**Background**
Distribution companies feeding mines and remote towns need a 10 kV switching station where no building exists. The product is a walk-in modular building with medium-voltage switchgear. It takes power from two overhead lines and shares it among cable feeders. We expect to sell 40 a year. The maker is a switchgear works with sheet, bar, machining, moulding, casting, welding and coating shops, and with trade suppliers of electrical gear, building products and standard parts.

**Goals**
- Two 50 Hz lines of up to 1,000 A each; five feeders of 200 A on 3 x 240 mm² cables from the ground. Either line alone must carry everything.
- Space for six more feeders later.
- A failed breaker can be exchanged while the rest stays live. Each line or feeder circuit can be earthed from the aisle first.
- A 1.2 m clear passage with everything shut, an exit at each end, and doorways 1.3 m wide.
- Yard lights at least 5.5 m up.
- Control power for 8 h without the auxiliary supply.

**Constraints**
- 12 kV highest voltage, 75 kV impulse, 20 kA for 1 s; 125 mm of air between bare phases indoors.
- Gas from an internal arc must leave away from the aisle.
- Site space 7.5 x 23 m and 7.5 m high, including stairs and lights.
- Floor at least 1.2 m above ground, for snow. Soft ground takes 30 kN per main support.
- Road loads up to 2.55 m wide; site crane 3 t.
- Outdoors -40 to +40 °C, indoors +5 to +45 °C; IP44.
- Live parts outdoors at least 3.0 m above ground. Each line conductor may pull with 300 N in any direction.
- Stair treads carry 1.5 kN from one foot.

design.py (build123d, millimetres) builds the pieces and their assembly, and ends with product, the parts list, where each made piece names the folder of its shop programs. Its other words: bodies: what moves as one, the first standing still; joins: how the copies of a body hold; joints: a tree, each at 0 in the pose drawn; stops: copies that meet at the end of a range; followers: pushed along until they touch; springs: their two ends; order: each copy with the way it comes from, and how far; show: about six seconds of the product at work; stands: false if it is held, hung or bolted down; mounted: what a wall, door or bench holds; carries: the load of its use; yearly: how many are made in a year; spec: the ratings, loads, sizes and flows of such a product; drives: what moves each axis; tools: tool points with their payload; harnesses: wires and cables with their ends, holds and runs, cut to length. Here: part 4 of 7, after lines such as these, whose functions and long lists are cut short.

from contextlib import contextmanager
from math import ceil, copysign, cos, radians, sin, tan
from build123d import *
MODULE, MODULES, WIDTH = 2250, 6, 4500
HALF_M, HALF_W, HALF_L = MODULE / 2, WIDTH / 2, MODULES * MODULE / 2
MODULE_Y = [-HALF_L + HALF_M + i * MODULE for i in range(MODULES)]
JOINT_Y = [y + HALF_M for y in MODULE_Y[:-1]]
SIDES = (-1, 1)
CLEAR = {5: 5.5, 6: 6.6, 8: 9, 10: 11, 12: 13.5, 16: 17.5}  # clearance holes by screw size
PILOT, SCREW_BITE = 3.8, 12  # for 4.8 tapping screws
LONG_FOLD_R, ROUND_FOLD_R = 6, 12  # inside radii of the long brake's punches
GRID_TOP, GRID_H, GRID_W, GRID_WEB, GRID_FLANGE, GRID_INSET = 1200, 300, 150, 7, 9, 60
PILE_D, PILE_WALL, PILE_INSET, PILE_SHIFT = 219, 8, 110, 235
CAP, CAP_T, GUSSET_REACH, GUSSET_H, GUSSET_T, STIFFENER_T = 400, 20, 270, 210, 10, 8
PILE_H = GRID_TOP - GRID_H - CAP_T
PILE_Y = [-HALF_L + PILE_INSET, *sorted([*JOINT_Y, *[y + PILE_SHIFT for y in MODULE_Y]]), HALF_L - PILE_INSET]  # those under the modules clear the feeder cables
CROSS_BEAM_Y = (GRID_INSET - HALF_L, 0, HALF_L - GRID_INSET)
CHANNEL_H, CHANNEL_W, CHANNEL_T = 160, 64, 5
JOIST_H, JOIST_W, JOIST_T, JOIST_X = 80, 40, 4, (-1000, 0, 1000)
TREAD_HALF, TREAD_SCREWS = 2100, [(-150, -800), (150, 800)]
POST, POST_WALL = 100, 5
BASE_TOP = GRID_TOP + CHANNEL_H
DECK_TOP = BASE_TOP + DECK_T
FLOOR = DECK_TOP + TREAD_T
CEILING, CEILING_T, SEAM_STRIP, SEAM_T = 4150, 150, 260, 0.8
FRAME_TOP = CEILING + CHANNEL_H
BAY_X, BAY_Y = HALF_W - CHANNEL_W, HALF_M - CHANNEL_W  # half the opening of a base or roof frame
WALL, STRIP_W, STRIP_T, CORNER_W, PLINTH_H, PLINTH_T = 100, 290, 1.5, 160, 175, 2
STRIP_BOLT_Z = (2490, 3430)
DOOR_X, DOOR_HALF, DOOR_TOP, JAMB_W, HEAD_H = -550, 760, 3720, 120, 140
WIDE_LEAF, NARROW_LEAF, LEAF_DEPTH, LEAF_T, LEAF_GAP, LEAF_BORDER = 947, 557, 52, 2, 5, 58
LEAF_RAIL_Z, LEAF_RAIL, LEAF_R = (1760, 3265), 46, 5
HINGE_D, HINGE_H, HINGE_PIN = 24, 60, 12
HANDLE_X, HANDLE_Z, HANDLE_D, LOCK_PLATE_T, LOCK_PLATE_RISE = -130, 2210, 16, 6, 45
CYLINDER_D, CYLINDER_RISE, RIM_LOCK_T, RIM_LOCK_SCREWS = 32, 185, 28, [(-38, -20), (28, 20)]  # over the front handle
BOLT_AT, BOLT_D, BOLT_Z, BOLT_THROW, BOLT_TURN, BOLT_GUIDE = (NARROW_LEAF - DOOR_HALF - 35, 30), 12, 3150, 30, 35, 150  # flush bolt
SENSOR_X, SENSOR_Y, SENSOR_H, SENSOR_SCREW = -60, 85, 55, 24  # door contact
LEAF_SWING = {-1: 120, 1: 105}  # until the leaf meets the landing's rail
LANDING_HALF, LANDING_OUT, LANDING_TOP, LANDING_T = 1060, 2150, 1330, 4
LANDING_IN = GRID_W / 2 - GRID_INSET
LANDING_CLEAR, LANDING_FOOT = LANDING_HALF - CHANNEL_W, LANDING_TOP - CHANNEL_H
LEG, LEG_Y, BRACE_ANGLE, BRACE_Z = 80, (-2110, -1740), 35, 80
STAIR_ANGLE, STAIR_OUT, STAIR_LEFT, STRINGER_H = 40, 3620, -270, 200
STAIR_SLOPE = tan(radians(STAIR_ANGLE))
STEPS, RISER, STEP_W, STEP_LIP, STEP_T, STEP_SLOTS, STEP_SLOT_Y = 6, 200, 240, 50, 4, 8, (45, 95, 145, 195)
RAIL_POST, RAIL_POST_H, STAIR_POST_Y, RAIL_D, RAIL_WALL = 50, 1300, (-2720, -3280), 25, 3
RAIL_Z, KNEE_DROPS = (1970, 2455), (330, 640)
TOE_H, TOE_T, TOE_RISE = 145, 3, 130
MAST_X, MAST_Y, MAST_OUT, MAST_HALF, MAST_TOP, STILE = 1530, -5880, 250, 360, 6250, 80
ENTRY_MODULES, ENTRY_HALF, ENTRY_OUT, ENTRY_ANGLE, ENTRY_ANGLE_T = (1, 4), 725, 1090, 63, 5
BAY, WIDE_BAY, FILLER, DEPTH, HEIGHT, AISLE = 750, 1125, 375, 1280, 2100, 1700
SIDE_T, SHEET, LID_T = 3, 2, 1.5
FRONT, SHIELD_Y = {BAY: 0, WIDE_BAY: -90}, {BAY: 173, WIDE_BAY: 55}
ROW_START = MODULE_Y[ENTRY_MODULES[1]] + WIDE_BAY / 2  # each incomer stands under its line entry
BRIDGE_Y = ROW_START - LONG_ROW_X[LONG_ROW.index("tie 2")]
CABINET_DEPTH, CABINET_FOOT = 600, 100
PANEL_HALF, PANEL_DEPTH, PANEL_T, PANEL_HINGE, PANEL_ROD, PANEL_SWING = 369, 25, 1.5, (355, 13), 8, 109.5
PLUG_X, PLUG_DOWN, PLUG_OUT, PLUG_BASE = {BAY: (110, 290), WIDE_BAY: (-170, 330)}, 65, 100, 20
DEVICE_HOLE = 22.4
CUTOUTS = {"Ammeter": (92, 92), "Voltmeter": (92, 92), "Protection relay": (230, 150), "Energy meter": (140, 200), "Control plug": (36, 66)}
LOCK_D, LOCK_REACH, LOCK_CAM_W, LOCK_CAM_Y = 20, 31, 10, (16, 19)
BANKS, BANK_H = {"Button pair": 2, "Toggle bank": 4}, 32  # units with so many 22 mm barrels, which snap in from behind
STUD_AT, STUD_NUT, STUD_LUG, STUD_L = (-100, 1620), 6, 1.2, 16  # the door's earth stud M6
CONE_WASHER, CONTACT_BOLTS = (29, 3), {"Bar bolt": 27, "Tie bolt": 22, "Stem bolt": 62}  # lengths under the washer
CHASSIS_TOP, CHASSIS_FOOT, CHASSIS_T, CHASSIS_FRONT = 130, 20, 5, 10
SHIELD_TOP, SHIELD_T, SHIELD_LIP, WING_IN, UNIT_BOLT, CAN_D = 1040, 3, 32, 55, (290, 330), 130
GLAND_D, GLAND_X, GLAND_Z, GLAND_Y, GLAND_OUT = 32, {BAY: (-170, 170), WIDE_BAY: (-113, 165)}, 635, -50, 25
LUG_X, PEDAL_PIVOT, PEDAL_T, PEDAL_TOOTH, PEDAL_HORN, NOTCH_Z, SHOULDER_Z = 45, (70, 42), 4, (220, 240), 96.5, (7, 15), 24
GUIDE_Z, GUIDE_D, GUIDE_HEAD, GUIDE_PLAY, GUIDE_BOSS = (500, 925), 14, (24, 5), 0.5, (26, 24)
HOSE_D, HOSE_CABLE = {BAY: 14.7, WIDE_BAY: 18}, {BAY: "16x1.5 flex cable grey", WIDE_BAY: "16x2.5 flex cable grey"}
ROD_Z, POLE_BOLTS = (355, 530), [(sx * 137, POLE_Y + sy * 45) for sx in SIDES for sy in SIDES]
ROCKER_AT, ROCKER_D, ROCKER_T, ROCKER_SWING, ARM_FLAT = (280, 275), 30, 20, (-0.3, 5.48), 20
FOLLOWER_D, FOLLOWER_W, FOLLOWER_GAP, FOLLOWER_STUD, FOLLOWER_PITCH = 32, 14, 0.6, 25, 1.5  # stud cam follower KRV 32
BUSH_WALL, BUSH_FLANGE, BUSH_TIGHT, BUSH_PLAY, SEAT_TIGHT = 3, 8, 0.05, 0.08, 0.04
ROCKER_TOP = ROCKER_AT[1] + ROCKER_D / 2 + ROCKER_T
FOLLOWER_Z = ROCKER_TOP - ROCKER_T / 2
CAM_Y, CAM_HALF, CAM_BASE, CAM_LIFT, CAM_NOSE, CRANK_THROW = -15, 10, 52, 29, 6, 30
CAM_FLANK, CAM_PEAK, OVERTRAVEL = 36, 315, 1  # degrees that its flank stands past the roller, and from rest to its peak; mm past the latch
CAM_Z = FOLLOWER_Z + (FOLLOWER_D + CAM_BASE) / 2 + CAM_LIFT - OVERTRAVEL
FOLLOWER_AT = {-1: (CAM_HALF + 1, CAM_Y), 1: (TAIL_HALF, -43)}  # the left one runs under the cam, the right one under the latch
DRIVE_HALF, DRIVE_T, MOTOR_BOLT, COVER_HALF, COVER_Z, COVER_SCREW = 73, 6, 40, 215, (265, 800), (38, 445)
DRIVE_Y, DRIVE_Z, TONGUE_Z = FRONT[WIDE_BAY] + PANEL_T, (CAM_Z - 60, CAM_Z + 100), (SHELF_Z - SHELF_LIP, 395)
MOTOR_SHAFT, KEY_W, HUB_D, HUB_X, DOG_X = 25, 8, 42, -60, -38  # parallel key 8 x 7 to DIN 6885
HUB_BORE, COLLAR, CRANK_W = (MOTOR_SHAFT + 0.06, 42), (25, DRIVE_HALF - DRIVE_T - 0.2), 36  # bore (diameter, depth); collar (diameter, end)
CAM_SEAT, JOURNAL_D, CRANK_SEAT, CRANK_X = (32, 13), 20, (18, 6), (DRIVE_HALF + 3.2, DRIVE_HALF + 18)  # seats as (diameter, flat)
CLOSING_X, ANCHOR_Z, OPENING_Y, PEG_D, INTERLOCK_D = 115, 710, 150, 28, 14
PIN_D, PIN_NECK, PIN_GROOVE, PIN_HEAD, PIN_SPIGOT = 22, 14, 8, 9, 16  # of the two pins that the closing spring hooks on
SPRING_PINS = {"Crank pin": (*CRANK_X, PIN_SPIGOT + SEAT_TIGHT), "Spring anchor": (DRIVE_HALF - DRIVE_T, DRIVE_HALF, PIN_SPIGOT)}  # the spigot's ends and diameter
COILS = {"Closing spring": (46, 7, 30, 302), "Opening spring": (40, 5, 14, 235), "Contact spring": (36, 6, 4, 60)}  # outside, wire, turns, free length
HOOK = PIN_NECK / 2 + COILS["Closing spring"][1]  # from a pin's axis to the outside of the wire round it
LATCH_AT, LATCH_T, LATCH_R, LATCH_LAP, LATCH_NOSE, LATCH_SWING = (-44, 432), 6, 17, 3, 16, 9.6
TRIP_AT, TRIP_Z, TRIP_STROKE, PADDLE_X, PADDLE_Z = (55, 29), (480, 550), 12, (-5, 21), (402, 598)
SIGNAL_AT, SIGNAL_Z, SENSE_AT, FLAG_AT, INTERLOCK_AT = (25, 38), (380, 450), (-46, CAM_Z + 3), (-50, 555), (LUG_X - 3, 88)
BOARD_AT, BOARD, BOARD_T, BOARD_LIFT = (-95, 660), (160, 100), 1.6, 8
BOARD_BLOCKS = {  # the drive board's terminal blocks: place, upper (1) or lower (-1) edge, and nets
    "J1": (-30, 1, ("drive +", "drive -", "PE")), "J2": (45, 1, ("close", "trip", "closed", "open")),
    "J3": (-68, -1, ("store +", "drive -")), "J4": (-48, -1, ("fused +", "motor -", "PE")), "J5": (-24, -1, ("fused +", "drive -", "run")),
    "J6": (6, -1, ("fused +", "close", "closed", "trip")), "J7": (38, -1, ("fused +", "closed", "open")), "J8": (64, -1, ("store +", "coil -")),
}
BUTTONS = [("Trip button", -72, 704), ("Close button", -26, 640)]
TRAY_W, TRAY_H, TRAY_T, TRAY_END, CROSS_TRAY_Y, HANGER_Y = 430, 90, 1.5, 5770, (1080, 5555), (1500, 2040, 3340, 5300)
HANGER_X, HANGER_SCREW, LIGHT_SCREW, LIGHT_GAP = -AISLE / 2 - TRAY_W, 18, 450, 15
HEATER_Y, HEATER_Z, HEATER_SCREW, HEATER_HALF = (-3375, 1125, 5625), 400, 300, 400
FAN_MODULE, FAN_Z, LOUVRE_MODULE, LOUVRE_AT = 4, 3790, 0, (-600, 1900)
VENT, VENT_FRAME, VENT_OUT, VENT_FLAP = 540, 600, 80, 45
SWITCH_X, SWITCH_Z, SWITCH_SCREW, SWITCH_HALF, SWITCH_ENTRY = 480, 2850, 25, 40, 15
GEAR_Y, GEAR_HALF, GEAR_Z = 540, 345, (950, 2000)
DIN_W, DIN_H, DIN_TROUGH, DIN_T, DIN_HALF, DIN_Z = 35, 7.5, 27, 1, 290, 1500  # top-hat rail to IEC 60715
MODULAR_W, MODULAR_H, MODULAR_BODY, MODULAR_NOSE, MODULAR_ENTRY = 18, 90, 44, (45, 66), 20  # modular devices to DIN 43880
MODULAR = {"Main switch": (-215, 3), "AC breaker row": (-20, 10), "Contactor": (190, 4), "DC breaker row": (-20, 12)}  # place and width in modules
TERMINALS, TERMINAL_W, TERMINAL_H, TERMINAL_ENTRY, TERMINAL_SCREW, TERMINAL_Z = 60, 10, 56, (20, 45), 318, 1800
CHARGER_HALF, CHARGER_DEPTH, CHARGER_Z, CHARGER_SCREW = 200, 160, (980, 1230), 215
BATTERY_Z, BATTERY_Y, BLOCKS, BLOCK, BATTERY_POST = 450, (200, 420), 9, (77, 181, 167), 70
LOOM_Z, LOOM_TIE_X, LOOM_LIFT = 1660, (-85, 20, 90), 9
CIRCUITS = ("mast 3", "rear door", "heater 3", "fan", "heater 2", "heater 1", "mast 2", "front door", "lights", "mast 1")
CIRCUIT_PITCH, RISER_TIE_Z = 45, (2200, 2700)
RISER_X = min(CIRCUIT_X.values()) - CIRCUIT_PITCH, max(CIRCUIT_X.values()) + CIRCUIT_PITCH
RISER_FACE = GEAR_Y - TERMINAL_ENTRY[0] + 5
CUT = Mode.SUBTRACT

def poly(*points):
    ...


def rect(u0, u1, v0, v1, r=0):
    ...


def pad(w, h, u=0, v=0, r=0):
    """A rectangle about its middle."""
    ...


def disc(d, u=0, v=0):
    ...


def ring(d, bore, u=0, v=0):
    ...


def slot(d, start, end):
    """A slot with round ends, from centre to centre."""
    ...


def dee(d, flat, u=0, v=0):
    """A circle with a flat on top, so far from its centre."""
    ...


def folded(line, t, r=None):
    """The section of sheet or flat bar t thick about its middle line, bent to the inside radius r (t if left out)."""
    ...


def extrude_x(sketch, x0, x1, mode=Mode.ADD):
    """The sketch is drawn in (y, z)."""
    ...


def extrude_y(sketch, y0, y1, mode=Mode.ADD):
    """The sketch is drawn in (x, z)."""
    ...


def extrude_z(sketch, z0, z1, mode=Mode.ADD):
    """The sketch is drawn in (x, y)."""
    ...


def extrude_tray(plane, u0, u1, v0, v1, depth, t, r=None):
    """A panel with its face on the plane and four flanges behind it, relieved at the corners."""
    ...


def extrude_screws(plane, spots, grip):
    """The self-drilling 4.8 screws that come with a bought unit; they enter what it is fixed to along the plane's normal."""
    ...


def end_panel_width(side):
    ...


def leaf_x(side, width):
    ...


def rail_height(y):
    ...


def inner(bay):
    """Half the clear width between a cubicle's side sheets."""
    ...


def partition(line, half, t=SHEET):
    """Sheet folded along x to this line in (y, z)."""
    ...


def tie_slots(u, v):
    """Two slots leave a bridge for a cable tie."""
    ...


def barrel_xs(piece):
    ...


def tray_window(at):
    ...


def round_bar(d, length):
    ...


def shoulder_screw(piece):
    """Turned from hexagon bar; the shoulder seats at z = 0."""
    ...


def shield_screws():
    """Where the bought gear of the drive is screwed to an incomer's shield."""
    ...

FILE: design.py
def make_gearmotor_case():
    face = -DRIVE_HALF
    with BuildPart() as case:
        extrude_x(pad(110, 110, r=20), face - 75, face)
        extrude_z(disc(70, face - 40, 15), 55, 200)
        extrude_x([disc(MOTOR_SHAFT + 0.1), *[disc(8, 0, s * MOTOR_BOLT) for s in SIDES]], face - 18, face, CUT)
    return case.part


def make_gearmotor_shaft():
    with BuildPart() as shaft:
        extrude_x(disc(MOTOR_SHAFT), -DRIVE_HALF - 18, -2 * CAM_HALF)
        extrude_x(rect(0, MOTOR_SHAFT / 2 + 3, -KEY_W / 2, KEY_W / 2), HUB_X, DOG_X - 2)
    return shaft.part


def make_cam_shaft():
    """The motor's key pushes the dog on its hub over the spring's dead centre; from there the spring throws it half a turn ahead."""
    with BuildPart() as shaft:
        extrude_x(disc(HUB_D), HUB_X, -CAM_HALF)
        extrude_x(dee(*CAM_SEAT), -CAM_HALF, CAM_HALF)
        extrude_x(disc(COLLAR[0]), CAM_HALF, COLLAR[1])
        extrude_x(disc(JOURNAL_D), CAM_HALF, CRANK_X[0])
        extrude_x(dee(*CRANK_SEAT), *CRANK_X)
        extrude_x(disc(HUB_BORE[0]), HUB_X, HUB_X + HUB_BORE[1], CUT)
        extrude_x(rect(-HUB_D, HUB_D, -HUB_D, KEY_W / 2), HUB_X, DOG_X, CUT)
    return shaft.part


def make_closing_cam():
    """A snail: its lobe presses the rocker down past the latch and falls away before the spring is at rest, so that the breaker can trip at once."""
    lobe = Rot(0, 0, 90 + CAM_FLANK) * dee(CAM_BASE + CAM_LIFT, 0, -CAM_LIFT / 2)
    with BuildPart() as cam:
        extrude_x([disc(CAM_BASE), lobe], -CAM_HALF, CAM_HALF)
        fillet(cam.edges().filter_by(Axis.X).sort_by(Axis.Z)[:2], CAM_NOSE)
        extrude_x(dee(CAM_SEAT[0] - SEAT_TIGHT, CAM_SEAT[1]), -CAM_HALF, CAM_HALF, CUT)
    return cam.part


def make_spring_crank():
    with BuildPart() as crank:
        extrude_x(slot(CRANK_W, (0, 0), (0, CRANK_THROW)), *CRANK_X)
        extrude_x([dee(CRANK_SEAT[0] - SEAT_TIGHT, CRANK_SEAT[1]), disc(PIN_SPIGOT, 0, CRANK_THROW)], *CRANK_X, CUT)
    return crank.part


def spring_pin(root, shoulder, spigot):
    """The closing spring's hook lies in its groove."""
    with BuildPart() as pin:
        extrude_x(disc(PIN_D), shoulder, CLOSING_X + PIN_HEAD)
        extrude_x(disc(spigot), root, shoulder)
        revolve(slot(PIN_GROOVE, (CLOSING_X, (PIN_NECK + PIN_GROOVE) / 2), (CLOSING_X, PIN_D)), Axis.X, mode=CUT)
    return pin.part


def make_crank_pin():
    return spring_pin(*SPRING_PINS["Crank pin"])


def make_spring_anchor():
    return spring_pin(*SPRING_PINS["Spring anchor"])


def make_trip_latch():
    """Its foot holds the rocker's roller down, 1 mm past dead centre. The coil lets it go with 130 N at the nose, a hand with 70 N at the paddle."""
    (y, z), face, m = LATCH_AT, DRIVE_HALF - DRIVE_T - 0.2, LATCH_T / 2
    heel, foot = FOLLOWER_AT[1][1] + LATCH_LAP, FOLLOWER_Z + FOLLOWER_D / 2
    front, low, high = DRIVE_Y + 1, DRIVE_Z[1] + 5, DRIVE_Z[1] + 35
    root = front + LATCH_R + 3 * LATCH_T
    with BuildPart() as latch:
        extrude_x(poly((heel, foot), (heel, foot + 70), (y + 10, z), (y - 17, z), (y - 17, foot + 30), (heel - 12, foot)), face - LATCH_T, face)
        extrude_x(poly((y, z - 12), (TRIP_AT[1], z - 3.5), (TRIP_AT[1], z + 3.5), (y, z + 12)), face - LATCH_T, face)
        extrude_x(poly((root, z), (y + 15, z), (y + 8, high), (root, high)), face - LATCH_T, face)
        extrude_x([disc(36, y, z), disc(LATCH_NOSE, TRIP_AT[1], z)], face - LATCH_T, face)
        extrude_z(folded([(face - m, root), (face - m, front + m), (PADDLE_X[0], front + m)], LATCH_T, LATCH_R), low, high)
        extrude_y(rect(*PADDLE_X, *PADDLE_Z, 3), front, front + LATCH_T)
        extrude_x(disc(GUIDE_D + 0.1, y, z), face - LATCH_T, face, CUT)
    return latch.part


def make_latch_screw():
    return shoulder_screw("Latch screw")


def extrude_shield_ears(piece):
    """The strap and the two captive screws M5 of a unit on the shield."""
    y, spots = SHIELD_Y[WIDE_BAY], shield_screws()[piece]
    extrude_y(slot(14, *spots), y - 3, y)
    extrude_y([Pos(*at) * hexagon(8) for at in spots], y - 6.5, y - 3)
    extrude_y([disc(5, *at) for at in spots], y, y + 2 * SHIELD_T)


def make_trip_coil():
    with BuildPart() as magnet:
        extrude_z(pad(50, 2 * (SHIELD_Y[WIDE_BAY] - TRIP_AT[1]), *TRIP_AT, 4), *TRIP_Z)
        extrude_shield_ears("Trip coil")
        extrude_z(disc(8.1, *TRIP_AT), *TRIP_Z, CUT)
    return magnet.part


def make_trip_plunger():
    """Drawn as its return spring holds it; two collars take the latch's nose between them, and two end the stroke."""
    under, over, top = LATCH_AT[1] - LATCH_NOSE / 2 - 0.5, LATCH_AT[1] + LATCH_NOSE / 2 + 0.3, TRIP_Z[1] + TRIP_STROKE
    with BuildPart() as plunger:
        extrude_z(disc(8, *TRIP_AT), under, top)
        for d, low, high in ((28, under - 3, under), (28, over, over + 4), (16, TRIP_Z[0] - 3, TRIP_Z[0]), (24, top, top + 10)):
            extrude_z(disc(d, *TRIP_AT), low, high)
    return plunger.part


def make_signal_switch():
    with BuildPart() as switch:
        extrude_z(pad(22, 2 * (SHIELD_Y[WIDE_BAY] - SIGNAL_AT[1]), *SIGNAL_AT, 2), *SIGNAL_Z)
        extrude_shield_ears("Signal switch")
        extrude_z(disc(8.1, *SIGNAL_AT), SIGNAL_Z[0], SIGNAL_Z[1] - 10, CUT)
    return switch.part


def make_signal_plunger():
    with BuildPart() as plunger:
        extrude_z(disc(8, *SIGNAL_AT), ROCKER_TOP, SIGNAL_Z[0] + 35)
        fillet(plunger.edges().sort_by(Axis.Z)[0], 3.5)
    return plunger.part


def make_charge_sensor():
    """Sees the dog, and so runs the motor, until the spring is 9 degrees short of its dead centre."""
    web = DRIVE_Y + DRIVE_T
    with BuildPart() as sensor:
        extrude_y(disc(8, *SENSE_AT), web - DRIVE_T + 0.5, web)
        extrude_y(Pos(*SENSE_AT) * hexagon(19), web, web + 20)
        extrude_y(disc(12, *SENSE_AT), web, CAM_Y - HUB_D / 2 - 2)
    return sensor.part


def make_position_flag():
    """Stands on the rocker's tail, and fills its window while the breaker is closed."""
    (x, z), left, m, front = FLAG_AT, FLAG_AT[0] + 20, SHEET / 2, FRONT[WIDE_BAY] + 8
    with BuildPart() as flag:
        extrude_x(folded([(40, ROCKER_TOP + m), (15, ROCKER_TOP + m), (15, z - 70), (front, z - 70), (front, z + 14)], SHEET), left, left + 16)
        extrude_y(rect(x - 18, left, z - 14, z + 14), front - m, front + m)
    return flag.part


def make_interlock_rod():
    """Hangs from the rocker over the pedal's horn: the truck can't be unlatched while the breaker is closed."""
    return round_bar(INTERLOCK_D, ROCKER_TOP - ROCKER_T - PEDAL_HORN - 2)


def make_board_carrier():
    """The board lies on its ledge and ribs, under two barbs."""
    (x, z), (w, h), y = BOARD_AT, BOARD, SHIELD_Y[WIDE_BAY]
    top = y - BOARD_LIFT - BOARD_T - 0.1
    with BuildPart() as carrier:
        extrude_y(pad(w + 6, h + 4, x, z, 2), top, y)
        extrude_y(pad(w + 0.4, h + 0.4, x, z), top, y - BOARD_LIFT, CUT)
        extrude_y(pad(w - 4, h - 4, x, z), top, y - 3, CUT)
        extrude_y([pad(w, 2, x, z + s * 35) for s in SIDES], y - BOARD_LIFT, y)
        extrude_x([poly((top, z + s * (h / 2 - 0.5)), (top, z + s * (h / 2 + 2)), (top - 4, z + s * (h / 2 + 2))) for s in SIDES], x + 19, x + 28)
        extrude_shield_ears("Board carrier")
    return carrier.part


def make_drive_board():
    with BuildPart() as board:
        extrude_z(pad(*BOARD), 0, BOARD_T)
    return board.part


def make_spring_peg():
    return round_bar(PEG_D, 130)


def coil(piece, length):
    outer, wire, *_ = COILS[piece]
    with BuildPart() as spring:
        extrude_z(ring(outer, outer - 2 * wire), 0, length)
    return spring.part


def make_closing_spring():
    """It pulls with 0.5 kN as drawn and 1.3 kN when charged, and gives 49 J by the cam's peak against the 28 J that the other springs take."""
    (outer, wire, *_), length = COILS["Closing spring"], ANCHOR_Z - CAM_Z - CRANK_THROW + 2 * HOOK
    neck = outer - 2 * wire
    with BuildPart() as spring:
        extrude_z(ring(outer, neck), neck, length - neck)
        with Locations(*[Pos(0, 0, z) * Rot(90, 0, 0) for z in (outer / 2, length - outer / 2)]):
            Torus((outer - wire) / 2, wire / 2)
    return spring.part


def make_opening_spring():
    return coil("Opening spring", ROCKER_TOP - ROCKER_T - CHASSIS_TOP)


def make_contact_spring():
    return coil("Contact spring", ROD_Z[0] - ROCKER_TOP)


def make_drive_cover():
    front = FRONT[WIDE_BAY]
    holes = [disc(DEVICE_HOLE, x, z) for _, x, z in BUTTONS] + [disc(CLEAR[5], s * COVER_SCREW[0], COVER_SCREW[1]) for s in SIDES]
    windows = [rect(PADDLE_X[0] - 2, PADDLE_X[1] + 2, PADDLE_Z[0] - 3, PADDLE_Z[1] + 3, 4), pad(30, 18, *FLAG_AT), pad(40, 11, -90, 435), pad(22, 11, -90, 645)]
    with BuildPart() as cover:
        extrude_tray(Plane.XZ.offset(-front), -COVER_HALF, COVER_HALF, *COVER_Z, SHIELD_Y[WIDE_BAY] - front, PANEL_T)
        extrude_y(holes + windows, front, front + PANEL_T, CUT)
        extrude_z([disc(GLAND_D + 0.4, x, GLAND_Y) for x in GLAND_X[WIDE_BAY]], COVER_Z[1] - PANEL_T, COVER_Z[1], CUT)  # gland hole M32
        extrude_z(pad(30, 24, BOARD_AT[0] + BOARD_BLOCKS["J3"][0], SHIELD_Y[WIDE_BAY], 5), COVER_Z[0], COVER_Z[0] + PANEL_T, CUT)
    return cover.part


def make_hose_gland():
    r, bore, catch = GLAND_D / 2, HOSE_D[WIDE_BAY] / 2, -PANEL_T - 0.1
    outline = [(bore, GLAND_OUT), (r, GLAND_OUT), (r + 4, GLAND_OUT - 8), (r + 4, 0), (r, 0), (r, catch), (r + 0.7, catch), (r - 1, -12), (bore, -12)]
    with BuildPart() as gland:
        revolve(Plane.XZ * poly(*outline), Axis.Z)
    return gland.part


# ---------------------------------------------------------------- pieces: door devices, which snap in from the front at z = 0
def extrude_snap_barrel(depth):
    """The body of a 22 mm device."""
    revolve(Plane.XZ * poly((0, 0), (11, 0), (11, -PANEL_T - 0.1), (11.7, -PANEL_T - 0.1), (11, -4), (11, -depth), (0, -depth)), Axis.Z)


def extrude_snap_case(piece, depth, sheet=PANEL_T):
    w, h = CUTOUTS[piece]
    extrude_z(pad(w - 0.4, h - 0.4), -depth, 0)
    extrude_y(poly((-w / 2 - 0.5, -sheet - 0.1), (w / 2 + 0.5, -sheet - 0.1), (w / 2 - 1, -6), (1 - w / 2, -6)), -10, 10)


def pilot_device(d, height):
    with BuildPart() as device:
        extrude_z(disc(d), 0, height)
        fillet(device.edges().sort_by(Axis.Z)[-1], 5)
        extrude_snap_barrel(45)
    return device.part


def make_green_lamp():
    return pilot_device(30, 12)


def make_red_lamp():
    return pilot_device(30, 12)


def make_yellow_lamp():
    return pilot_device(30, 12)


def make_trip_button():
    return pilot_device(44, 10)


def make_close_button():
    return pilot_device(44, 10)


def make_reset_button():
    return pilot_device(30, 10)


def extrude_bank(piece):
    """One contact housing behind the door, with a barbed barrel through each hole."""
    spots = barrel_xs(piece)
    extrude_z(pad(2 * spots[-1] + BANK_H, BANK_H, r=3), -45, -PANEL_T)
    for x in spots:
        barrel = poly((0, -PANEL_T), (11, -PANEL_T), (11, 0.1), (11.7, 0.1), (11, 4), (11, 10), (9, 10), (9, 8), (0, 8))
        revolve(Pos(x, 0) * (Plane.XZ * barrel), Axis((x, 0, 0), (0, 0, 1)))


def make_button_pair():
    with BuildPart() as pair:
        extrude_bank("Button pair")
        extrude_z([disc(17, x) for x in barrel_xs("Button pair")], 8, 13)
    return pair.part


def make_toggle_bank():
    with BuildPart() as bank:
        extrude_bank("Toggle bank")
        extrude_z([pad(6, 16, x, r=2) for x in barrel_xs("Toggle bank")], 8, 26)
    return bank.part


def make_earth_stud():
    """On its weld plate; the ring lug lies between its two nuts."""
    with BuildPart() as stud:
        extrude_z(disc(28), 0, 1)
        extrude_z(disc(6), 0, STUD_L)
        for z in (0, STUD_NUT + STUD_LUG):
            extrude_z(disc(14), z, z + 1)
            extrude_z(hexagon(10), z, z + STUD_NUT)
    return stud.part


def make_control_switch():
    with BuildPart() as switch:
        extrude_z(pad(52, 52, r=5), 0, 8)
        extrude_z(disc(36), 8, 24)
        extrude_z(pad(12, 48, r=4), 8, 45)
        extrude_snap_barrel(70)
    return switch.part


def make_door_lock():
    """A turn latch that goes through the door's keyhole with its cam upward; drawn latched."""
    front, back = LOCK_CAM_Y
    cam = [(0, -PANEL_T), (-17, -PANEL_T), (-17, -front), (2 - LOCK_REACH, -front), (-LOCK_REACH, -front - 1), (-LOCK_REACH, -back), (0, -back)]
    with BuildPart() as lock:
        extrude_z(pad(30, 2 * LOCK_REACH + 4, r=5), 0, 6)
        extrude_z(ring(18, 10), 6, 10)
        extrude_z(disc(LOCK_D + 0.04), -back, 0)
        extrude_y(poly(*cam), -LOCK_CAM_W / 2, LOCK_CAM_W / 2)
    return lock.part


def make_ammeter():
    with BuildPart() as meter:
        extrude_z(pad(96, 96, r=3), 0, 8)
        extrude_z(pad(82, 82), 5, 8, CUT)
        extrude_snap_case("Ammeter", 60)
    return meter.part


def make_voltmeter():
    return make_ammeter()


def make_protection_relay():
    with BuildPart() as relay:
        extrude_z(pad(260, 172, r=4), 0, 10)
        extrude_z(pad(90, 164), 10, 13)
        extrude_z(pad(66, 28, 0, 8), 11, 13, CUT)
        extrude_snap_case("Protection relay", 150)
    return relay.part


def make_energy_meter():
    with BuildPart() as meter:
        extrude_z(pad(170, 290, r=10), 0, 55)
        extrude_z(pad(170, 190, 0, 50, 10), 55, 72)
        extrude_z(pad(100, 34, 0, 95), 69, 72, CUT)
        extrude_snap_case("Energy meter", 16)
    return meter.part


def make_control_plug():
    with BuildPart() as plug:
        extrude_z(pad(56, 84, r=4), 0, 20)
        extrude_z(pad(46, 74, r=10), 20, 75)
        extrude_z(disc(30), 75, PLUG_OUT)
        extrude_snap_case("Control plug", PLUG_BASE, SHEET)
    return plug.part


# ---------------------------------------------------------------- pieces: gear of the AC board and the DC cabinet
def make_gear_plate():
    x, y, back = GEAR_HALF - SHEET / 2, GEAR_Y + SHEET / 2, CABINET_DEPTH - SHEET
    screws = [disc(PILOT, s * u, z) for s in SIDES for u, z in ((TERMINAL_SCREW, TERMINAL_Z), (CHARGER_SCREW, CHARGER_Z[1] - 40))]
    ties = [hole for u in LOOM_TIE_X for hole in tie_slots(u, LOOM_Z)]
    with BuildPart() as plate:
        extrude_z(folded([(-x, back), (-x, y), (x, y), (x, back)], SHEET), *GEAR_Z)
        extrude_y(screws + ties, GEAR_Y, GEAR_Y + SHEET, CUT)
    return plate.part


def make_din_rail():
    """Its lips' front face lies at y = 0."""
    half = [(DIN_H - DIN_T / 2, (DIN_TROUGH - DIN_T) / 2), (DIN_T / 2, (DIN_TROUGH - DIN_T) / 2), (DIN_T / 2, DIN_W / 2)]
    with BuildPart() as rail:
        extrude_x(folded([(y, -z) for y, z in reversed(half)] + half, DIN_T, 0.3), -DIN_HALF, DIN_HALF)
    return rail.part


def modular_device(piece, ganged):
    """Poles side by side on a DIN foot, with a toggle across so many of them; the floor of the foot lies at y = 0."""
    count, (nose, depth) = MODULAR[piece][1], MODULAR_NOSE
    half, poles = count * MODULAR_W / 2, [(i - (count - 1) / 2) * MODULAR_W for i in range(count)]
    with BuildPart() as device:
        extrude_x(rect(-MODULAR_BODY, 5, -MODULAR_H / 2, MODULAR_H / 2, 2), -half, half)
        extrude_x(rect(-depth, -MODULAR_ENTRY, -nose / 2, nose / 2, 2), -half, half)
        extrude_x(pad(DIN_T + 0.2, DIN_W + 0.3, DIN_T / 2 + 0.1), -half, half, CUT)
        extrude_x(poly((0, 1 - DIN_W / 2), (2.5, 1 - DIN_W / 2), (5, -DIN_W / 2), (5, DIN_W / 2), (2.5, DIN_W / 2 - 1), (0, DIN_W / 2 - 1)), -half, half, CUT)
        extrude_y([disc(7, x, s * (MODULAR_H / 2 - 11)) for x in poles for s in SIDES], -MODULAR_BODY, 8 - MODULAR_BODY, CUT)
        for x in poles[::ganged] if ganged else []:
            extrude_x(rect(-depth - 11, 1 - depth, 2, 9, 2), x - 6, x + (ganged - 1) * MODULAR_W + 6)
    return device.part


def make_main_switch():
    return modular_device("Main switch", 3)


def make_ac_breaker_row():
    return modular_device("AC breaker row", 1)


def make_contactor():
    return modular_device("Contactor", 0)


def make_dc_breaker_row():
    return modular_device("DC breaker row", 2)


def make_terminal_strip():
    """Each terminal takes two wires from above and two from below; the back of the rail lies at y = 0."""
    half, depth = TERMINALS * TERMINAL_W / 2, TERMINAL_ENTRY[1] + 12
    with BuildPart() as strip:
        extrude_x(rect(-DIN_T, 0, -DIN_TROUGH / 2, DIN_TROUGH / 2), -TERMINAL_SCREW - 10, TERMINAL_SCREW + 10)
        extrude_x(rect(-DIN_H, 0, -DIN_TROUGH / 2, DIN_TROUGH / 2), -half - 8, half + 8)
        extrude_x(rect(-depth, -DIN_H, -TERMINAL_H / 2, TERMINAL_H / 2), -half, half)
        extrude_y([pad(0.8, TERMINAL_H, i * TERMINAL_W - half) for i in range(1, TERMINALS)], -depth, 3 - depth, CUT)
        extrude_screws(Plane.ZX, [(0, s * TERMINAL_SCREW) for s in SIDES], DIN_T)
    return strip.part


def make_battery_charger():
    low, high = CHARGER_Z
    with BuildPart() as charger:
        extrude_z(rect(-CHARGER_HALF, CHARGER_HALF, -CHARGER_DEPTH, 0, 4), low, high)
        extrude_y(rect(-CHARGER_SCREW - 12, CHARGER_SCREW + 12, low, high), -SHEET, 0)
        extrude_y([pad(260, 6, -40, z) for z in range(low + 30, high - 20, 16)] + [pad(60, 30, 145, high - 50)], -CHARGER_DEPTH, 3 - CHARGER_DEPTH, CUT)
        extrude_screws(Plane.ZX, [(high - 40, s * CHARGER_SCREW) for s in SIDES], SHEET)
    return charger.part


def make_battery_shelf():
    """Its front edge is folded up as a kerb, its back edge down."""
    z, front, back = BATTERY_Z - SIDE_T / 2, BATTERY_Y[0] - 105, BATTERY_Y[1] + 105
    return partition([(front, z + 35), (front, z), (back, z), (back, z - 45)], inner(BAY), SIDE_T)


def battery_post(side):
    """The minus (-1) and plus (1) post of a string."""
    return side * (BLOCKS - 1) / 2 * BLOCK[0], side * BATTERY_POST, BLOCK[2] + 14


def make_battery_string():
    """Blocks in series, their links under covers; the middle link is a bolted fuse."""
    w, d, h = BLOCK
    joints = [(i - BLOCKS / 2) * w for i in range(1, BLOCKS)]
    with BuildPart() as string:
        extrude_z(pad(BLOCKS * w, d, r=4), 0, h)
        extrude_z([pad(2, 2 * d, x) for x in joints], 20, h, CUT)
        extrude_z([pad(w + 20, 20, x, BATTERY_POST * (-1) ** i, 6) for i, x in enumerate(joints)], h, h + 12)
        extrude_z(pad(50, 26, joints[BLOCKS // 2], BATTERY_POST, 4), h, h + 28)
        extrude_z([pad(20, 20, *battery_post(s)[:2], 6) for s in SIDES], h, battery_post(1)[2])
    return string.part

def make_cable_riser():
    """Upright tray from the AC board to the ceiling; each cable is tied to the bridges between its slots."""
    y = RISER_FACE + LID_T / 2
    gaps = [RISER_X[0] + (i + 0.5) * CIRCUIT_PITCH for i in range(len(CIRCUITS) + 1)]
    left, right = RISER_X[0] - 10, RISER_X[1] + 10
    with BuildPart() as riser:
        extrude_z(folded([(left, y - 60), (left, y), (right, y), (right, y - 60)], LID_T), HEIGHT, CEILING - round(FLOOR) - 5)
        extrude_y([slot(8, (x - 12, z), (x + 12, z)) for x in gaps for z in RISER_TIE_Z], RISER_FACE, RISER_FACE + LID_T, CUT)
    return riser.part


# ---------------------------------------------------------------- pieces: room
def cable_tray(length, branches=(), side=0):
    """Folded trough along y with a rib down its middle, hand slots in its floor, and a window in one wall at each branch."""
    m = TRAY_T / 2
    half = [(20, 12), (35, m), (TRAY_W / 2 - m, m), (TRAY_W / 2 - m, TRAY_H)]
    rows = [y for start in range(250, int(length) - 700, 3500) for y in (start, start + 600)]
    with BuildPart() as tray:
        extrude_y(folded([(-x, z) for x, z in reversed(half)] + half, TRAY_T, ROUND_FOLD_R), 0, length)
        extrude_z([slot(80, (s * 130, y - 60), (s * 130, y + 60)) for s in SIDES for y in rows], 0, TRAY_T, CUT)
        for y in branches:
            extrude_x(tray_window(y), side * (TRAY_W / 2 - TRAY_T), side * TRAY_W / 2, CUT)
    return tray.part


def make_main_tray():
    start = BRIDGE_Y + 1.5 * BAY
    return cable_tray(TRAY_END - start, [y - start for y in CROSS_TRAY_Y], 1)


def make_end_tray():
    return cable_tray(TRAY_END - ROW_START, [CROSS_TRAY_Y[1] - ROW_START], -1)


def make_cross_tray():
    return cable_tray(AISLE)


def make_tray_hanger():
    with BuildPart() as hanger:
        extrude_y(folded([(-1.5, FLOOR + HEIGHT - CEILING + 10), (-1.5, -1.5), (-32, -1.5)], 3), -12.5, 12.5)
        extrude_z(disc(4.8, -HANGER_SCREW), 0, 16)
    return hanger.part


def make_ceiling_light():
    with BuildPart() as light:
        extrude_z(pad(1270, 140, r=20), -100, -LIGHT_GAP)
        fillet(light.edges().group_by(Axis.Z)[0], 18)
        extrude_z([pad(40, 60, s * LIGHT_SCREW) for s in SIDES], -LIGHT_GAP, 0)
        extrude_z([disc(4.8, s * LIGHT_SCREW) for s in SIDES], 0, 16)
    return light.part


def make_wall_heater():
    with BuildPart() as heater:
        extrude_x(rect(25, 105, -200, 200, 12), -HEATER_HALF, HEATER_HALF)
        extrude_y([pad(720, 8, 0, z) for z in range(110, 180, 16)], 95, 105, CUT)
        extrude_y([pad(40, 300, s * HEATER_SCREW) for s in SIDES], 0, 25)
        extrude_y([disc(4.8, s * HEATER_SCREW) for s in SIDES], -16, 0)
    return heater.part


def extrude_louvre():
    """A sleeve through the wall, with a flange and rain blades outside. The mesh behind them is drawn as a sheet; the flaps, drawn shut, open in the fan's draught"""
    bore, front, half = VENT - 4, -VENT_OUT, VENT // 2
    extrude_y(pad(VENT_FRAME, VENT_FRAME, r=6), -3, 0)
    extrude_y(pad(VENT, VENT), front, WALL + 15)
    extrude_y(pad(bore, bore), front, WALL + 15, CUT)
    extrude_x([poly((front + 2, z), (front + 38, z + 36), (front + 38, z + 38), (front + 2, z + 2)) for z in range(5 - half, half - 40, 18)], -half, half)
    extrude_y(pad(VENT, VENT), front + 44, front + 45)
    extrude_y([pad(VENT, VENT_FLAP - 1, 0, (i + 0.5) * VENT_FLAP - half) for i in range(VENT // VENT_FLAP)], 12, 13)


def make_inlet_louvre():
    with BuildPart() as louvre:
        extrude_louvre()
    return louvre.part


def make_wall_fan():
    with BuildPart() as fan:
        extrude_louvre()
        extrude_y(pad(VENT, VENT), WALL + 12, WALL + 15)
        extrude_y([ring(d, d - 16) for d in range(120, VENT - 10, 24)], WALL + 12, WALL + 15, CUT)
        for size in ((VENT, 10), (10, VENT)):
            extrude_y(pad(*size), WALL + 12, WALL + 15)
        extrude_y(disc(150), 40, WALL + 15)
    return fan.part


def make_light_switch():
    with BuildPart() as switch:
        extrude_y(pad(2 * SWITCH_HALF, 2 * SWITCH_HALF, r=8), 0, 45)
        extrude_x(poly((45, -25), (48, -25), (54, 25), (45, 25)), -25, 25)
        extrude_screws(Plane.XZ, [(s * SWITCH_SCREW, 0) for s in SIDES], 3)
    return switch.part


# ---------------------------------------------------------------- pieces: standard screws
def hexagon(flats):
    r = flats / 2 / cos(radians(30))
    return poly(*[(r * cos(radians(a)), r * sin(radians(a))) for a in range(0, 360, 60)])


def hex_bolt(d, length):
    flats, head = {6: (10, 4), 8: (13, 5.3), 10: (16, 6.4), 12: (18, 7.5), 16: (24, 10)}[d]
    with BuildPart() as bolt:
        extrude_z(hexagon(flats), 0, head)
        extrude_z(disc(d), -length, 0)
    return bolt.part


def make_bolt_m10():
    return hex_bolt(10, 20)


def make_bolt_m16():
    return hex_bolt(16, 30)


def make_sheet_screw():
    with BuildPart() as screw:
        revolve(Plane.XZ * poly((0, -16), (0.5, -16), (2.4, -12.2), (2.4, 0), (4.55, 0), (4.55, 2.3), (3.05, 4), (0, 4)), Axis.Z)
    return screw.part


def make_roof_screw():
    with BuildPart() as screw:
        revolve(Plane.XZ * poly((0, -16), (0.5, -16), (2.4, -12.2), (2.4, 0), (7, 0), (7, 2), (5, 3), (0, 3)), Axis.Z)
        extrude_z(hexagon(8), 3, 7)
    return screw.part


def make_flange_bolt():
    return hex_bolt(10, 25)


def make_bolt_m8():
    return hex_bolt(8, 20)


def make_pole_bolt():
    return hex_bolt(10, 30)


def make_wipe_bolt():
    return hex_bolt(10, 90)


def contact_bolt(length):
    """M12 with a captive conical washer to DIN 6900-5, drawn pressed flat; it keeps a current joint tight as the copper warms and settles."""
    with BuildPart() as bolt:
        with Locations((0, 0, CONE_WASHER[1])):
            add(hex_bolt(12, length + CONE_WASHER[1]))
        extrude_z(disc(CONE_WASHER[0]), 0, CONE_WASHER[1])
    return bolt.part


def make_bar_bolt():
    return contact_bolt(CONTACT_BOLTS["Bar bolt"])


def make_tie_bolt():
    """Shorter, to keep its end clear of the next phase's link"""
    return contact_bolt(CONTACT_BOLTS["Tie bolt"])


def make_stem_bolt():
    return contact_bolt(CONTACT_BOLTS["Stem bolt"])


def make_button_screw():
    with BuildPart() as screw:
        extrude_z(disc(9.5), 0, 2.75)
        fillet(screw.edges().sort_by(Axis.Z)[-1], 2.3)
        extrude_z(hexagon(3), 0.8, 2.75, CUT)
        extrude_z(disc(5), -8, 0)
    return screw.part


# ---------------------------------------------------------------- erection: places, joins, joints and order
PLACES, BODIES, ORDER = {}, {"building": []}, []
JOINS, JOINTS, STOPS, FOLLOWERS, SPRINGS, DRIVES, MOUNTED, HARNESSES = [], [], [], [], [], [], [], []
FRAMES, STEP_LISTS, LOADS = [Location()], [ORDER], {}
X, Y, Z = Vector(1, 0, 0), Vector(0, 1, 0), Vector(0, 0, 1)
HERE = Location()


def point(*at):
    """A point of the current frame, in the product's."""
    return [round(v, 3) for v in (FRAMES[-1] * Pos(*at)).position]


def heading(vector):
    return [round(v, 4) for v in (FRAMES[-1] * Pos(vector)).position - FRAMES[-1].position]


def turn(degrees):
    return Rot(0, 0, degrees)


def step(names, way):
    """One step of the order; way is the move, or the moves, from the final place outward."""
    if isinstance(way, list):
        STEP_LISTS[-1].append({"put": names, "path": [heading(move) for move in way]})
    else:
        STEP_LISTS[-1].append({"put": names, "from": heading(way.normalized()), "travel": round(way.length)})


def join(kind, copy, others):
    JOINS.extend([copy, other, kind] for other in ([others] if isinstance(others, str) else others))


def place(piece, at=HERE, body=None, **joins):
    """Places one copy in the current frame, with its joins (weld=..., glue=...), and gives its name."""
    PLACES.setdefault(piece, []).append(FRAMES[-1] * at)
    copy = f"{piece}-{len(PLACES[piece])}"
    if body:
        BODIES.setdefault(body, []).append(copy)
    for kind, others in joins.items():
        join(kind, copy, others)
    return copy


def put(piece, at, way, body=None, **joins):
    """Fits one copy, or a list of copies, in one step."""
    names = [place(piece, spot, body, **joins) for spot in (at if isinstance(at, list) else [at])]
    step(names, way)
    return names if isinstance(at, list) else names[0]


@contextmanager
def frame(at):
    FRAMES.append(FRAMES[-1] * at)
    yield
    FRAMES.pop()


@contextmanager
def group(name, way):
    """What is put inside is built aside, and then fitted as one."""
    STEP_LISTS.append([])
    yield
    steps = STEP_LISTS.pop()
    STEP_LISTS[-1].append({"group": name, "steps": steps})
    step(["@" + name], way)


def joint(name, kind, at, axis, span=None, on="building", **more):
    """A joint that moves the body of the same name."""
    JOINTS.append({"name": name, "type": kind, "on": on, "moves": name, "at": point(*at), "axis": heading(axis), **({"range": list(span)} if span else {}), **more})


def stop(name, at, *between):
    STOPS.append({"joint": name, "at": at, "between": list(between)})


def end_wall(side, x=0):
    return Pos(x, side * HALF_L) * turn(90 + 90 * side)


def side_wall(side, y=0):
    return Pos(side * HALF_W, y) * turn(90 * side)


ENDS = {-1: "front", 1: "rear"}
MASTS = {"mast 1": end_wall(-1, MAST_X), "mast 2": side_wall(-1, MAST_Y), "mast 3": end_wall(1, MAST_X)}
CORNERS = {(1, 1): 0, (-1, 1): 90, (-1, -1): 180, (1, -1): 270}


def fit_foundation():
    """Gives the long beams by (x side, y side), and the cross beams by y."""
    caps, foot = {}, GRID_TOP - GRID_H
    for side in SIDES:
        for y in PILE_Y:
            with frame(Pos(side * (HALF_W - PILE_INSET), y)):
                piece, angle, plates = ("Middle pile", 0, ["Middle gusset"]) if y in PILE_Y[1:-1] else ("Pile", 45, ["Lower gusset", "Upper gusset"])
                pile = put(piece, turn(angle), Z * 1000)
                gussets = [put(plate, Pos(0, 0, PILE_H - GUSSET_H) * turn(angle + 90 * i), Z * 300, weld=pile) for i, plate in enumerate(plates)]
                caps[side, y] = put("Pile cap", Pos(0, 0, PILE_H), Z * 100, weld=[pile, *gussets])
                MOUNTED.append(pile)
    beams = {}
    for sx, sy in CORNERS:
        under = [caps[sx, y] for y in PILE_Y if y * sy >= 0]
        beams[sx, sy] = put("Grid beam", Pos(sx * (HALF_W - GRID_INSET), 0, foot) * turn(90 - 90 * sy), Z * 400, weld=under)
    for y in CROSS_BEAM_Y:
        ends = [beams[s, 1 if y > 0 else -1] for s in SIDES] + [caps[s, min(PILE_Y, key=lambda p: abs(p - y))] for s in SIDES]
        beams[y] = put("Grid cross beam", Pos(0, y, foot), Z * 400, weld=ends)
    for sx, sy in CORNERS:
        put("Web stiffener", Pos(sx * (HALF_W - GRID_INSET), sy * PILE_Y[-1], foot) * turn(90 - 90 * sx), X * sx * 300, weld=beams[sx, sy])
    return beams


def fit_module(index, grid):
    """The welded frame and floor of one module; gives the copies that others are fixed to."""
    m, prefix = {}, {2: "third ", 3: "fourth "}.get(index, "")
    belly, wool, deck, tread = [(prefix + name).capitalize() for name in ("belly sheet", "floor wool", "floor deck", "tread sheet")]
    with frame(Pos(0, MODULE_Y[index])), group(f"module {index + 1}", Z * 3500):
        for s in SIDES:
            m["base", s] = put("Base beam", Pos(0, s * BAY_Y, GRID_TOP) * turn(90 * s), Z * 200)
        beams = [m["base", s] for s in SIDES]
        for s in SIDES:
            m["base end", s] = put("Base end", Pos(s * HALF_W, 0, GRID_TOP) * turn(90 + 90 * s), Z * 200, weld=beams + [grid[s, 1 if MODULE_Y[index] > 0 else -1]])
        put(belly, Pos(0, 0, GRID_TOP), Z * -100, weld=beams)
        put(wool, Pos(0, 0, GRID_TOP), Z * 200)
        joists = put("Floor joist", [Pos(x, 0, BASE_TOP - JOIST_H) for x in JOIST_X], Z * 200, weld=beams)
        m["deck"] = put(deck, Pos(0, 0, BASE_TOP), Z * 100, weld=beams + [m["base end", s] for s in SIDES])
        for (sx, sy), angle in CORNERS.items():
            with frame(Pos(sx * (HALF_W - POST / 2), sy * (HALF_M - POST / 2))):
                m["post", sx, sy] = put("Post", Pos(0, 0, BASE_TOP) * turn(angle), Z * 3100, weld=m["base", sy])
                put("Lifting eye", Pos(0, 0, FRAME_TOP), Z * 200, weld=m["post", sx, sy])
        m["tread"] = put(tread, Pos(0, 0, DECK_TOP), Z * 3100)
        put("Button screw", [Pos(*at, FLOOR) for at in TREAD_SCREWS], Z * 3100)
    return m


def module_at(modules, y):
    return modules[int((y + HALF_L) // MODULE)]


def fit_roof_frames(modules):
    """Welded in once the cubicles have been craned in."""
    for y, m in zip(MODULE_Y, modules):
        for s in SIDES:
            m["roof", s] = put("Roof beam", Pos(0, y + s * BAY_Y, CEILING) * turn(90 * s), Z * 300, weld=[m["post", k, s] for k in SIDES])
            m["roof end", s] = put("Roof end", Pos(s * BAY_X, y, CEILING) * turn(90 - 90 * s), Z * 300, weld=[m["post", s, k] for k in SIDES])


def fit_side_walls(modules):
    special = {1: {0: "First duct panel", 2: "Second duct panel", **{i: "Entry panel" for i in ENTRY_MODULES}},
               -1: {FAN_MODULE: "Outlet panel", LOUVRE_MODULE: "Intake panel", **{MODULE_Y.index(y): "Heater panel" for y in HEATER_Y}}}
    for side in SIDES:
        for i, m in enumerate(modules):
            piece = special[side].get(i, "Wall panel")
            m["wall", side] = put(piece, side_wall(side, MODULE_Y[i]), X * side * 400, glue=[m["post", side, s] for s in SIDES])
        put("Joint strip", [side_wall(side, y) for y in JOINT_Y], X * side * 300)
        bolts = [y + s * POST / 2 for y in JOINT_Y for s in SIDES]
        bolts = [y for y in bolts if side < 0 or all(abs(y - MODULE_Y[i]) > HALF_M for i in ENTRY_MODULES)]  # the entries bring their own
        put("Bolt M10", [side_wall(side, y) * Pos(0, -STRIP_T, z) * Rot(90, 0, 0) for y in bolts for z in STRIP_BOLT_Z], X * side * 300)


def fit_end_wall(side, m):
    """Gives the two jambs and the seal."""
    out = Y * -400
    with frame(end_wall(side)):
        plinth = put("Plinth", HERE, out, weld=m["base", side])
    with frame(end_wall(side, DOOR_X)):
        jambs = {s: put("Door jamb", Pos(s * (DOOR_HALF + JAMB_W / 2), WALL / 2, FLOOR), [Y * 200, Z * 3200], weld=[plinth, m["roof", side]]) for s in SIDES}
        head = put("Door head", Pos(0, WALL / 2, DOOR_TOP + HEAD_H / 2), out, weld=jambs.values())
        m["transom"] = put("Transom panel", HERE, out, glue=head)
        for piece, x in (("Narrow end panel", -1), ("Wide end panel", 1)):
            s = -side * x
            m["end", x] = put(piece, Pos(s * (DOOR_HALF + JAMB_W + end_panel_width(x) / 2), 0), [Y * 150, Z * 3200], glue=[jambs[s], m["post", x, side]])
        seal = put("Door seal", HERE, [Y * 150, Z * 3200], glue=[head, *jambs.values()])
    for sx in SIDES:
        with frame(Pos(sx * HALF_W, side * HALF_L) * turn(CORNERS[sx, side])):
            put("Corner strip", HERE, (X + Y) * 300)
            put("Bolt M10", Pos(STRIP_T, -POST / 2, STRIP_BOLT_Z[0]) * Rot(0, 90, 0), X * 300)
            put("Bolt M10", Pos(-POST / 2, STRIP_T, STRIP_BOLT_Z[1]) * Rot(-90, 0, 0), Y * 300)
    return jambs, seal


def fit_door(name, jambs, seal):
    entrance = name == "front"
    for side, size, width in ((1, "Wide", WIDE_LEAF), (-1, "Narrow", NARROW_LEAF)):
        body, handle = f"{name} {size.lower()} leaf", f"{name} handle"
        middle = Pos(leaf_x(side, width), 0)
        with group(body, Y * -600):
            leaf = put(f"{size} leaf", middle, Y * 100, body)
            if side > 0:
                put("Lock plate" if entrance else "Exit plate", Pos(HANDLE_X, 0, HANDLE_Z), Y * -100, body, weld=leaf)
            put("Entrance infill" if entrance and side > 0 else f"{size} infill", middle, Y * 100, body, glue=leaf)
            if side > 0:
                with frame(Pos(HANDLE_X, 0, HANDLE_Z)):
                    if entrance:
                        put("Rim lock", Pos(0, 0, CYLINDER_RISE), Y * 150, body)
                        with group(handle, Y * -200):
                            rod = put("Door handle", HERE, Y * -150, handle)
                            put("Handle collar", HERE, Y * 150, handle, weld=rod)
                    else:
                        rod = put("Exit spindle", HERE, Y * -150, handle)
                    put("Latch tongue", HERE, Y * 100, handle, weld=rod)
        for z in LEAF_RAIL_Z:
            at = Pos(side * DOOR_HALF, -HINGE_D / 2, z) * turn(90 - 90 * side)
            step([place("Hinge pin half", at, weld=jambs[side]), place("Hinge socket half", at, body, weld=leaf)], Y * -600)
        first = {handle: 90} if side > 0 else {handle: 90, f"{name} wide leaf": 90, f"{name} bolt.turn": BOLT_TURN, f"{name} bolt.slide": BOLT_THROW}
        joint(body, "hinge", (side * DOOR_HALF, -HINGE_D / 2, LEAF_RAIL_Z[0]), Z * side, (0, LEAF_SWING[side]), after=first, lifts_off=True)
        stop(body, 0, leaf, seal)
    joint(handle, "hinge", (HANDLE_X, 0, HANDLE_Z), -Y, on=f"{name} wide leaf", holds_by="hand")
    bolt = put("Flush bolt", HERE, [Z * -(BOLT_GUIDE + BOLT_THROW), Y * 200, Z * 1600], f"{name} bolt")
    plate = put("Bolt plate", HERE, [Y.rotate(Axis.Z, BOLT_TURN) * 200, Z * 1600], body, weld=leaf)
    put("Meeting seal", HERE, Y * -600, body, glue=leaf)
    joint(f"{name} bolt", "turn-slide", (*BOLT_AT, DOOR_TOP), -Z, on=body, holds_by=[bolt, plate], after={f"{name} bolt.turn": BOLT_TURN},
          range={"slide": [0, BOLT_THROW], "turn": [0, BOLT_TURN]})
    stop(f"{name} bolt.slide", BOLT_THROW, bolt, plate)
    LOADS[f"{name} door"] = put("Door contact", Pos(SENSOR_X, SENSOR_Y, DOOR_TOP), [Z * -20, Y * 200, Z * 1000])


def fit_stair(name, beam):
    """Landing and flight, one weldment, anchored to footings and welded to the grid. The rear one is a lighter escape stair"""
    up, slope, mid, main = Z * 2600, Rot(STAIR_ANGLE, 0, 0), -(LANDING_OUT + LANDING_IN) / 2, name == "front stair"
    leg_ys, post_ys, knee_drops = (LEG_Y, STAIR_POST_Y, KNEE_DROPS) if main else (LEG_Y[:1], STAIR_POST_Y[1:], [sum(KNEE_DROPS) / 2])
    with group(name, Y * -4000):
        sides = {s: put("Landing side", Pos(s * LANDING_CLEAR, mid, LANDING_FOOT) * turn(90 - 90 * s), up) for s in SIDES}
        rear, _, front = put("Landing bearer", [Pos(0, y, LANDING_FOOT) * turn(a) for y, a in ((-LANDING_IN, -90), (mid, 90), (-LANDING_OUT, 90))], up, weld=sides.values())
        join("weld", rear, beam)
        put("Landing deck", Pos(0, 0, LANDING_TOP), up, weld=sides.values())
        for s in SIDES:
            legs = put("Landing leg", [Pos(s * (LANDING_CLEAR + LEG / 2), y) for y in leg_ys], X * s * 300, weld=sides[s])
            MOUNTED.extend(legs)
        if main:
            put("Landing brace", Pos(LANDING_CLEAR, LEG_Y[0], BRACE_Z) * turn(90) * Rot(BRACE_ANGLE, 0, 0), Y * -300, weld=[legs[0], front])
        edges = {-1: STAIR_LEFT, 1: LANDING_HALF}
        stringers = {s: put(piece, Pos(edges[s] - s * CHANNEL_W, -STAIR_OUT) * slope, Y * -1600, weld=seat)
                     for s, piece, seat in zip(SIDES, ("Left stringer", "Right stringer"), (front, sides[1]))}
        MOUNTED.extend(stringers.values())
        heights = [LANDING_TOP - RISER * (i + 1) for i in range(STEPS)] + [STEP_LIP] * main  # the last lies on the ground as a sill
        put("Stair tread", [Pos(0, z / STAIR_SLOPE - STAIR_OUT, z) for z in heights], Y * -1800, weld=stringers.values())
        low = STAIR_POST_Y[1] - RAIL_POST / 2
        for s in SIDES:
            x, spots = edges[s] - s * RAIL_D / 2, (-LANDING_IN - RAIL_POST / 2, (1 - s / 2) * RAIL_POST * (main or s < 0) - LANDING_OUT)
            upper = put("Rail post", [Pos(s * (LANDING_HALF + RAIL_POST / 2), y, LANDING_FOOT) for y in spots], up, weld=sides[s])
            posts = put("Rail post", [Pos(edges[s] + s * RAIL_POST / 2, y, rail_height(y) + 15 - RAIL_POST_H) for y in post_ys], up, weld=stringers[s])
            newel = upper[1] if s > 0 else put("Rail post", Pos(STAIR_LEFT - RAIL_POST / 2, -LANDING_OUT - RAIL_POST / 2, LANDING_FOOT), up, weld=front)
            if main:
                put("Stair toe board", Pos(edges[s] - s * TOE_T / 2, low, (low + STAIR_OUT) * STAIR_SLOPE + TOE_RISE) * slope, up, weld=posts)
            put("Knee rail", [Pos(x, low, rail_height(low) - drop) * slope for drop in knee_drops], up, weld=posts if main else [*posts, newel])
            if s > 0:
                put("Side rail", Pos(x, -LANDING_OUT, RAIL_Z[0]), up, weld=upper)
                put("Long hand rail", Pos(x, 0), [X * -100, up], weld=upper + posts)
            else:
                put("Hand rail", Pos(x, 0), [X * 100, up], weld=[*posts, newel])
                put("Front rail", [Pos(0, 0, z) for z in RAIL_Z], up, weld=[*upper, newel])
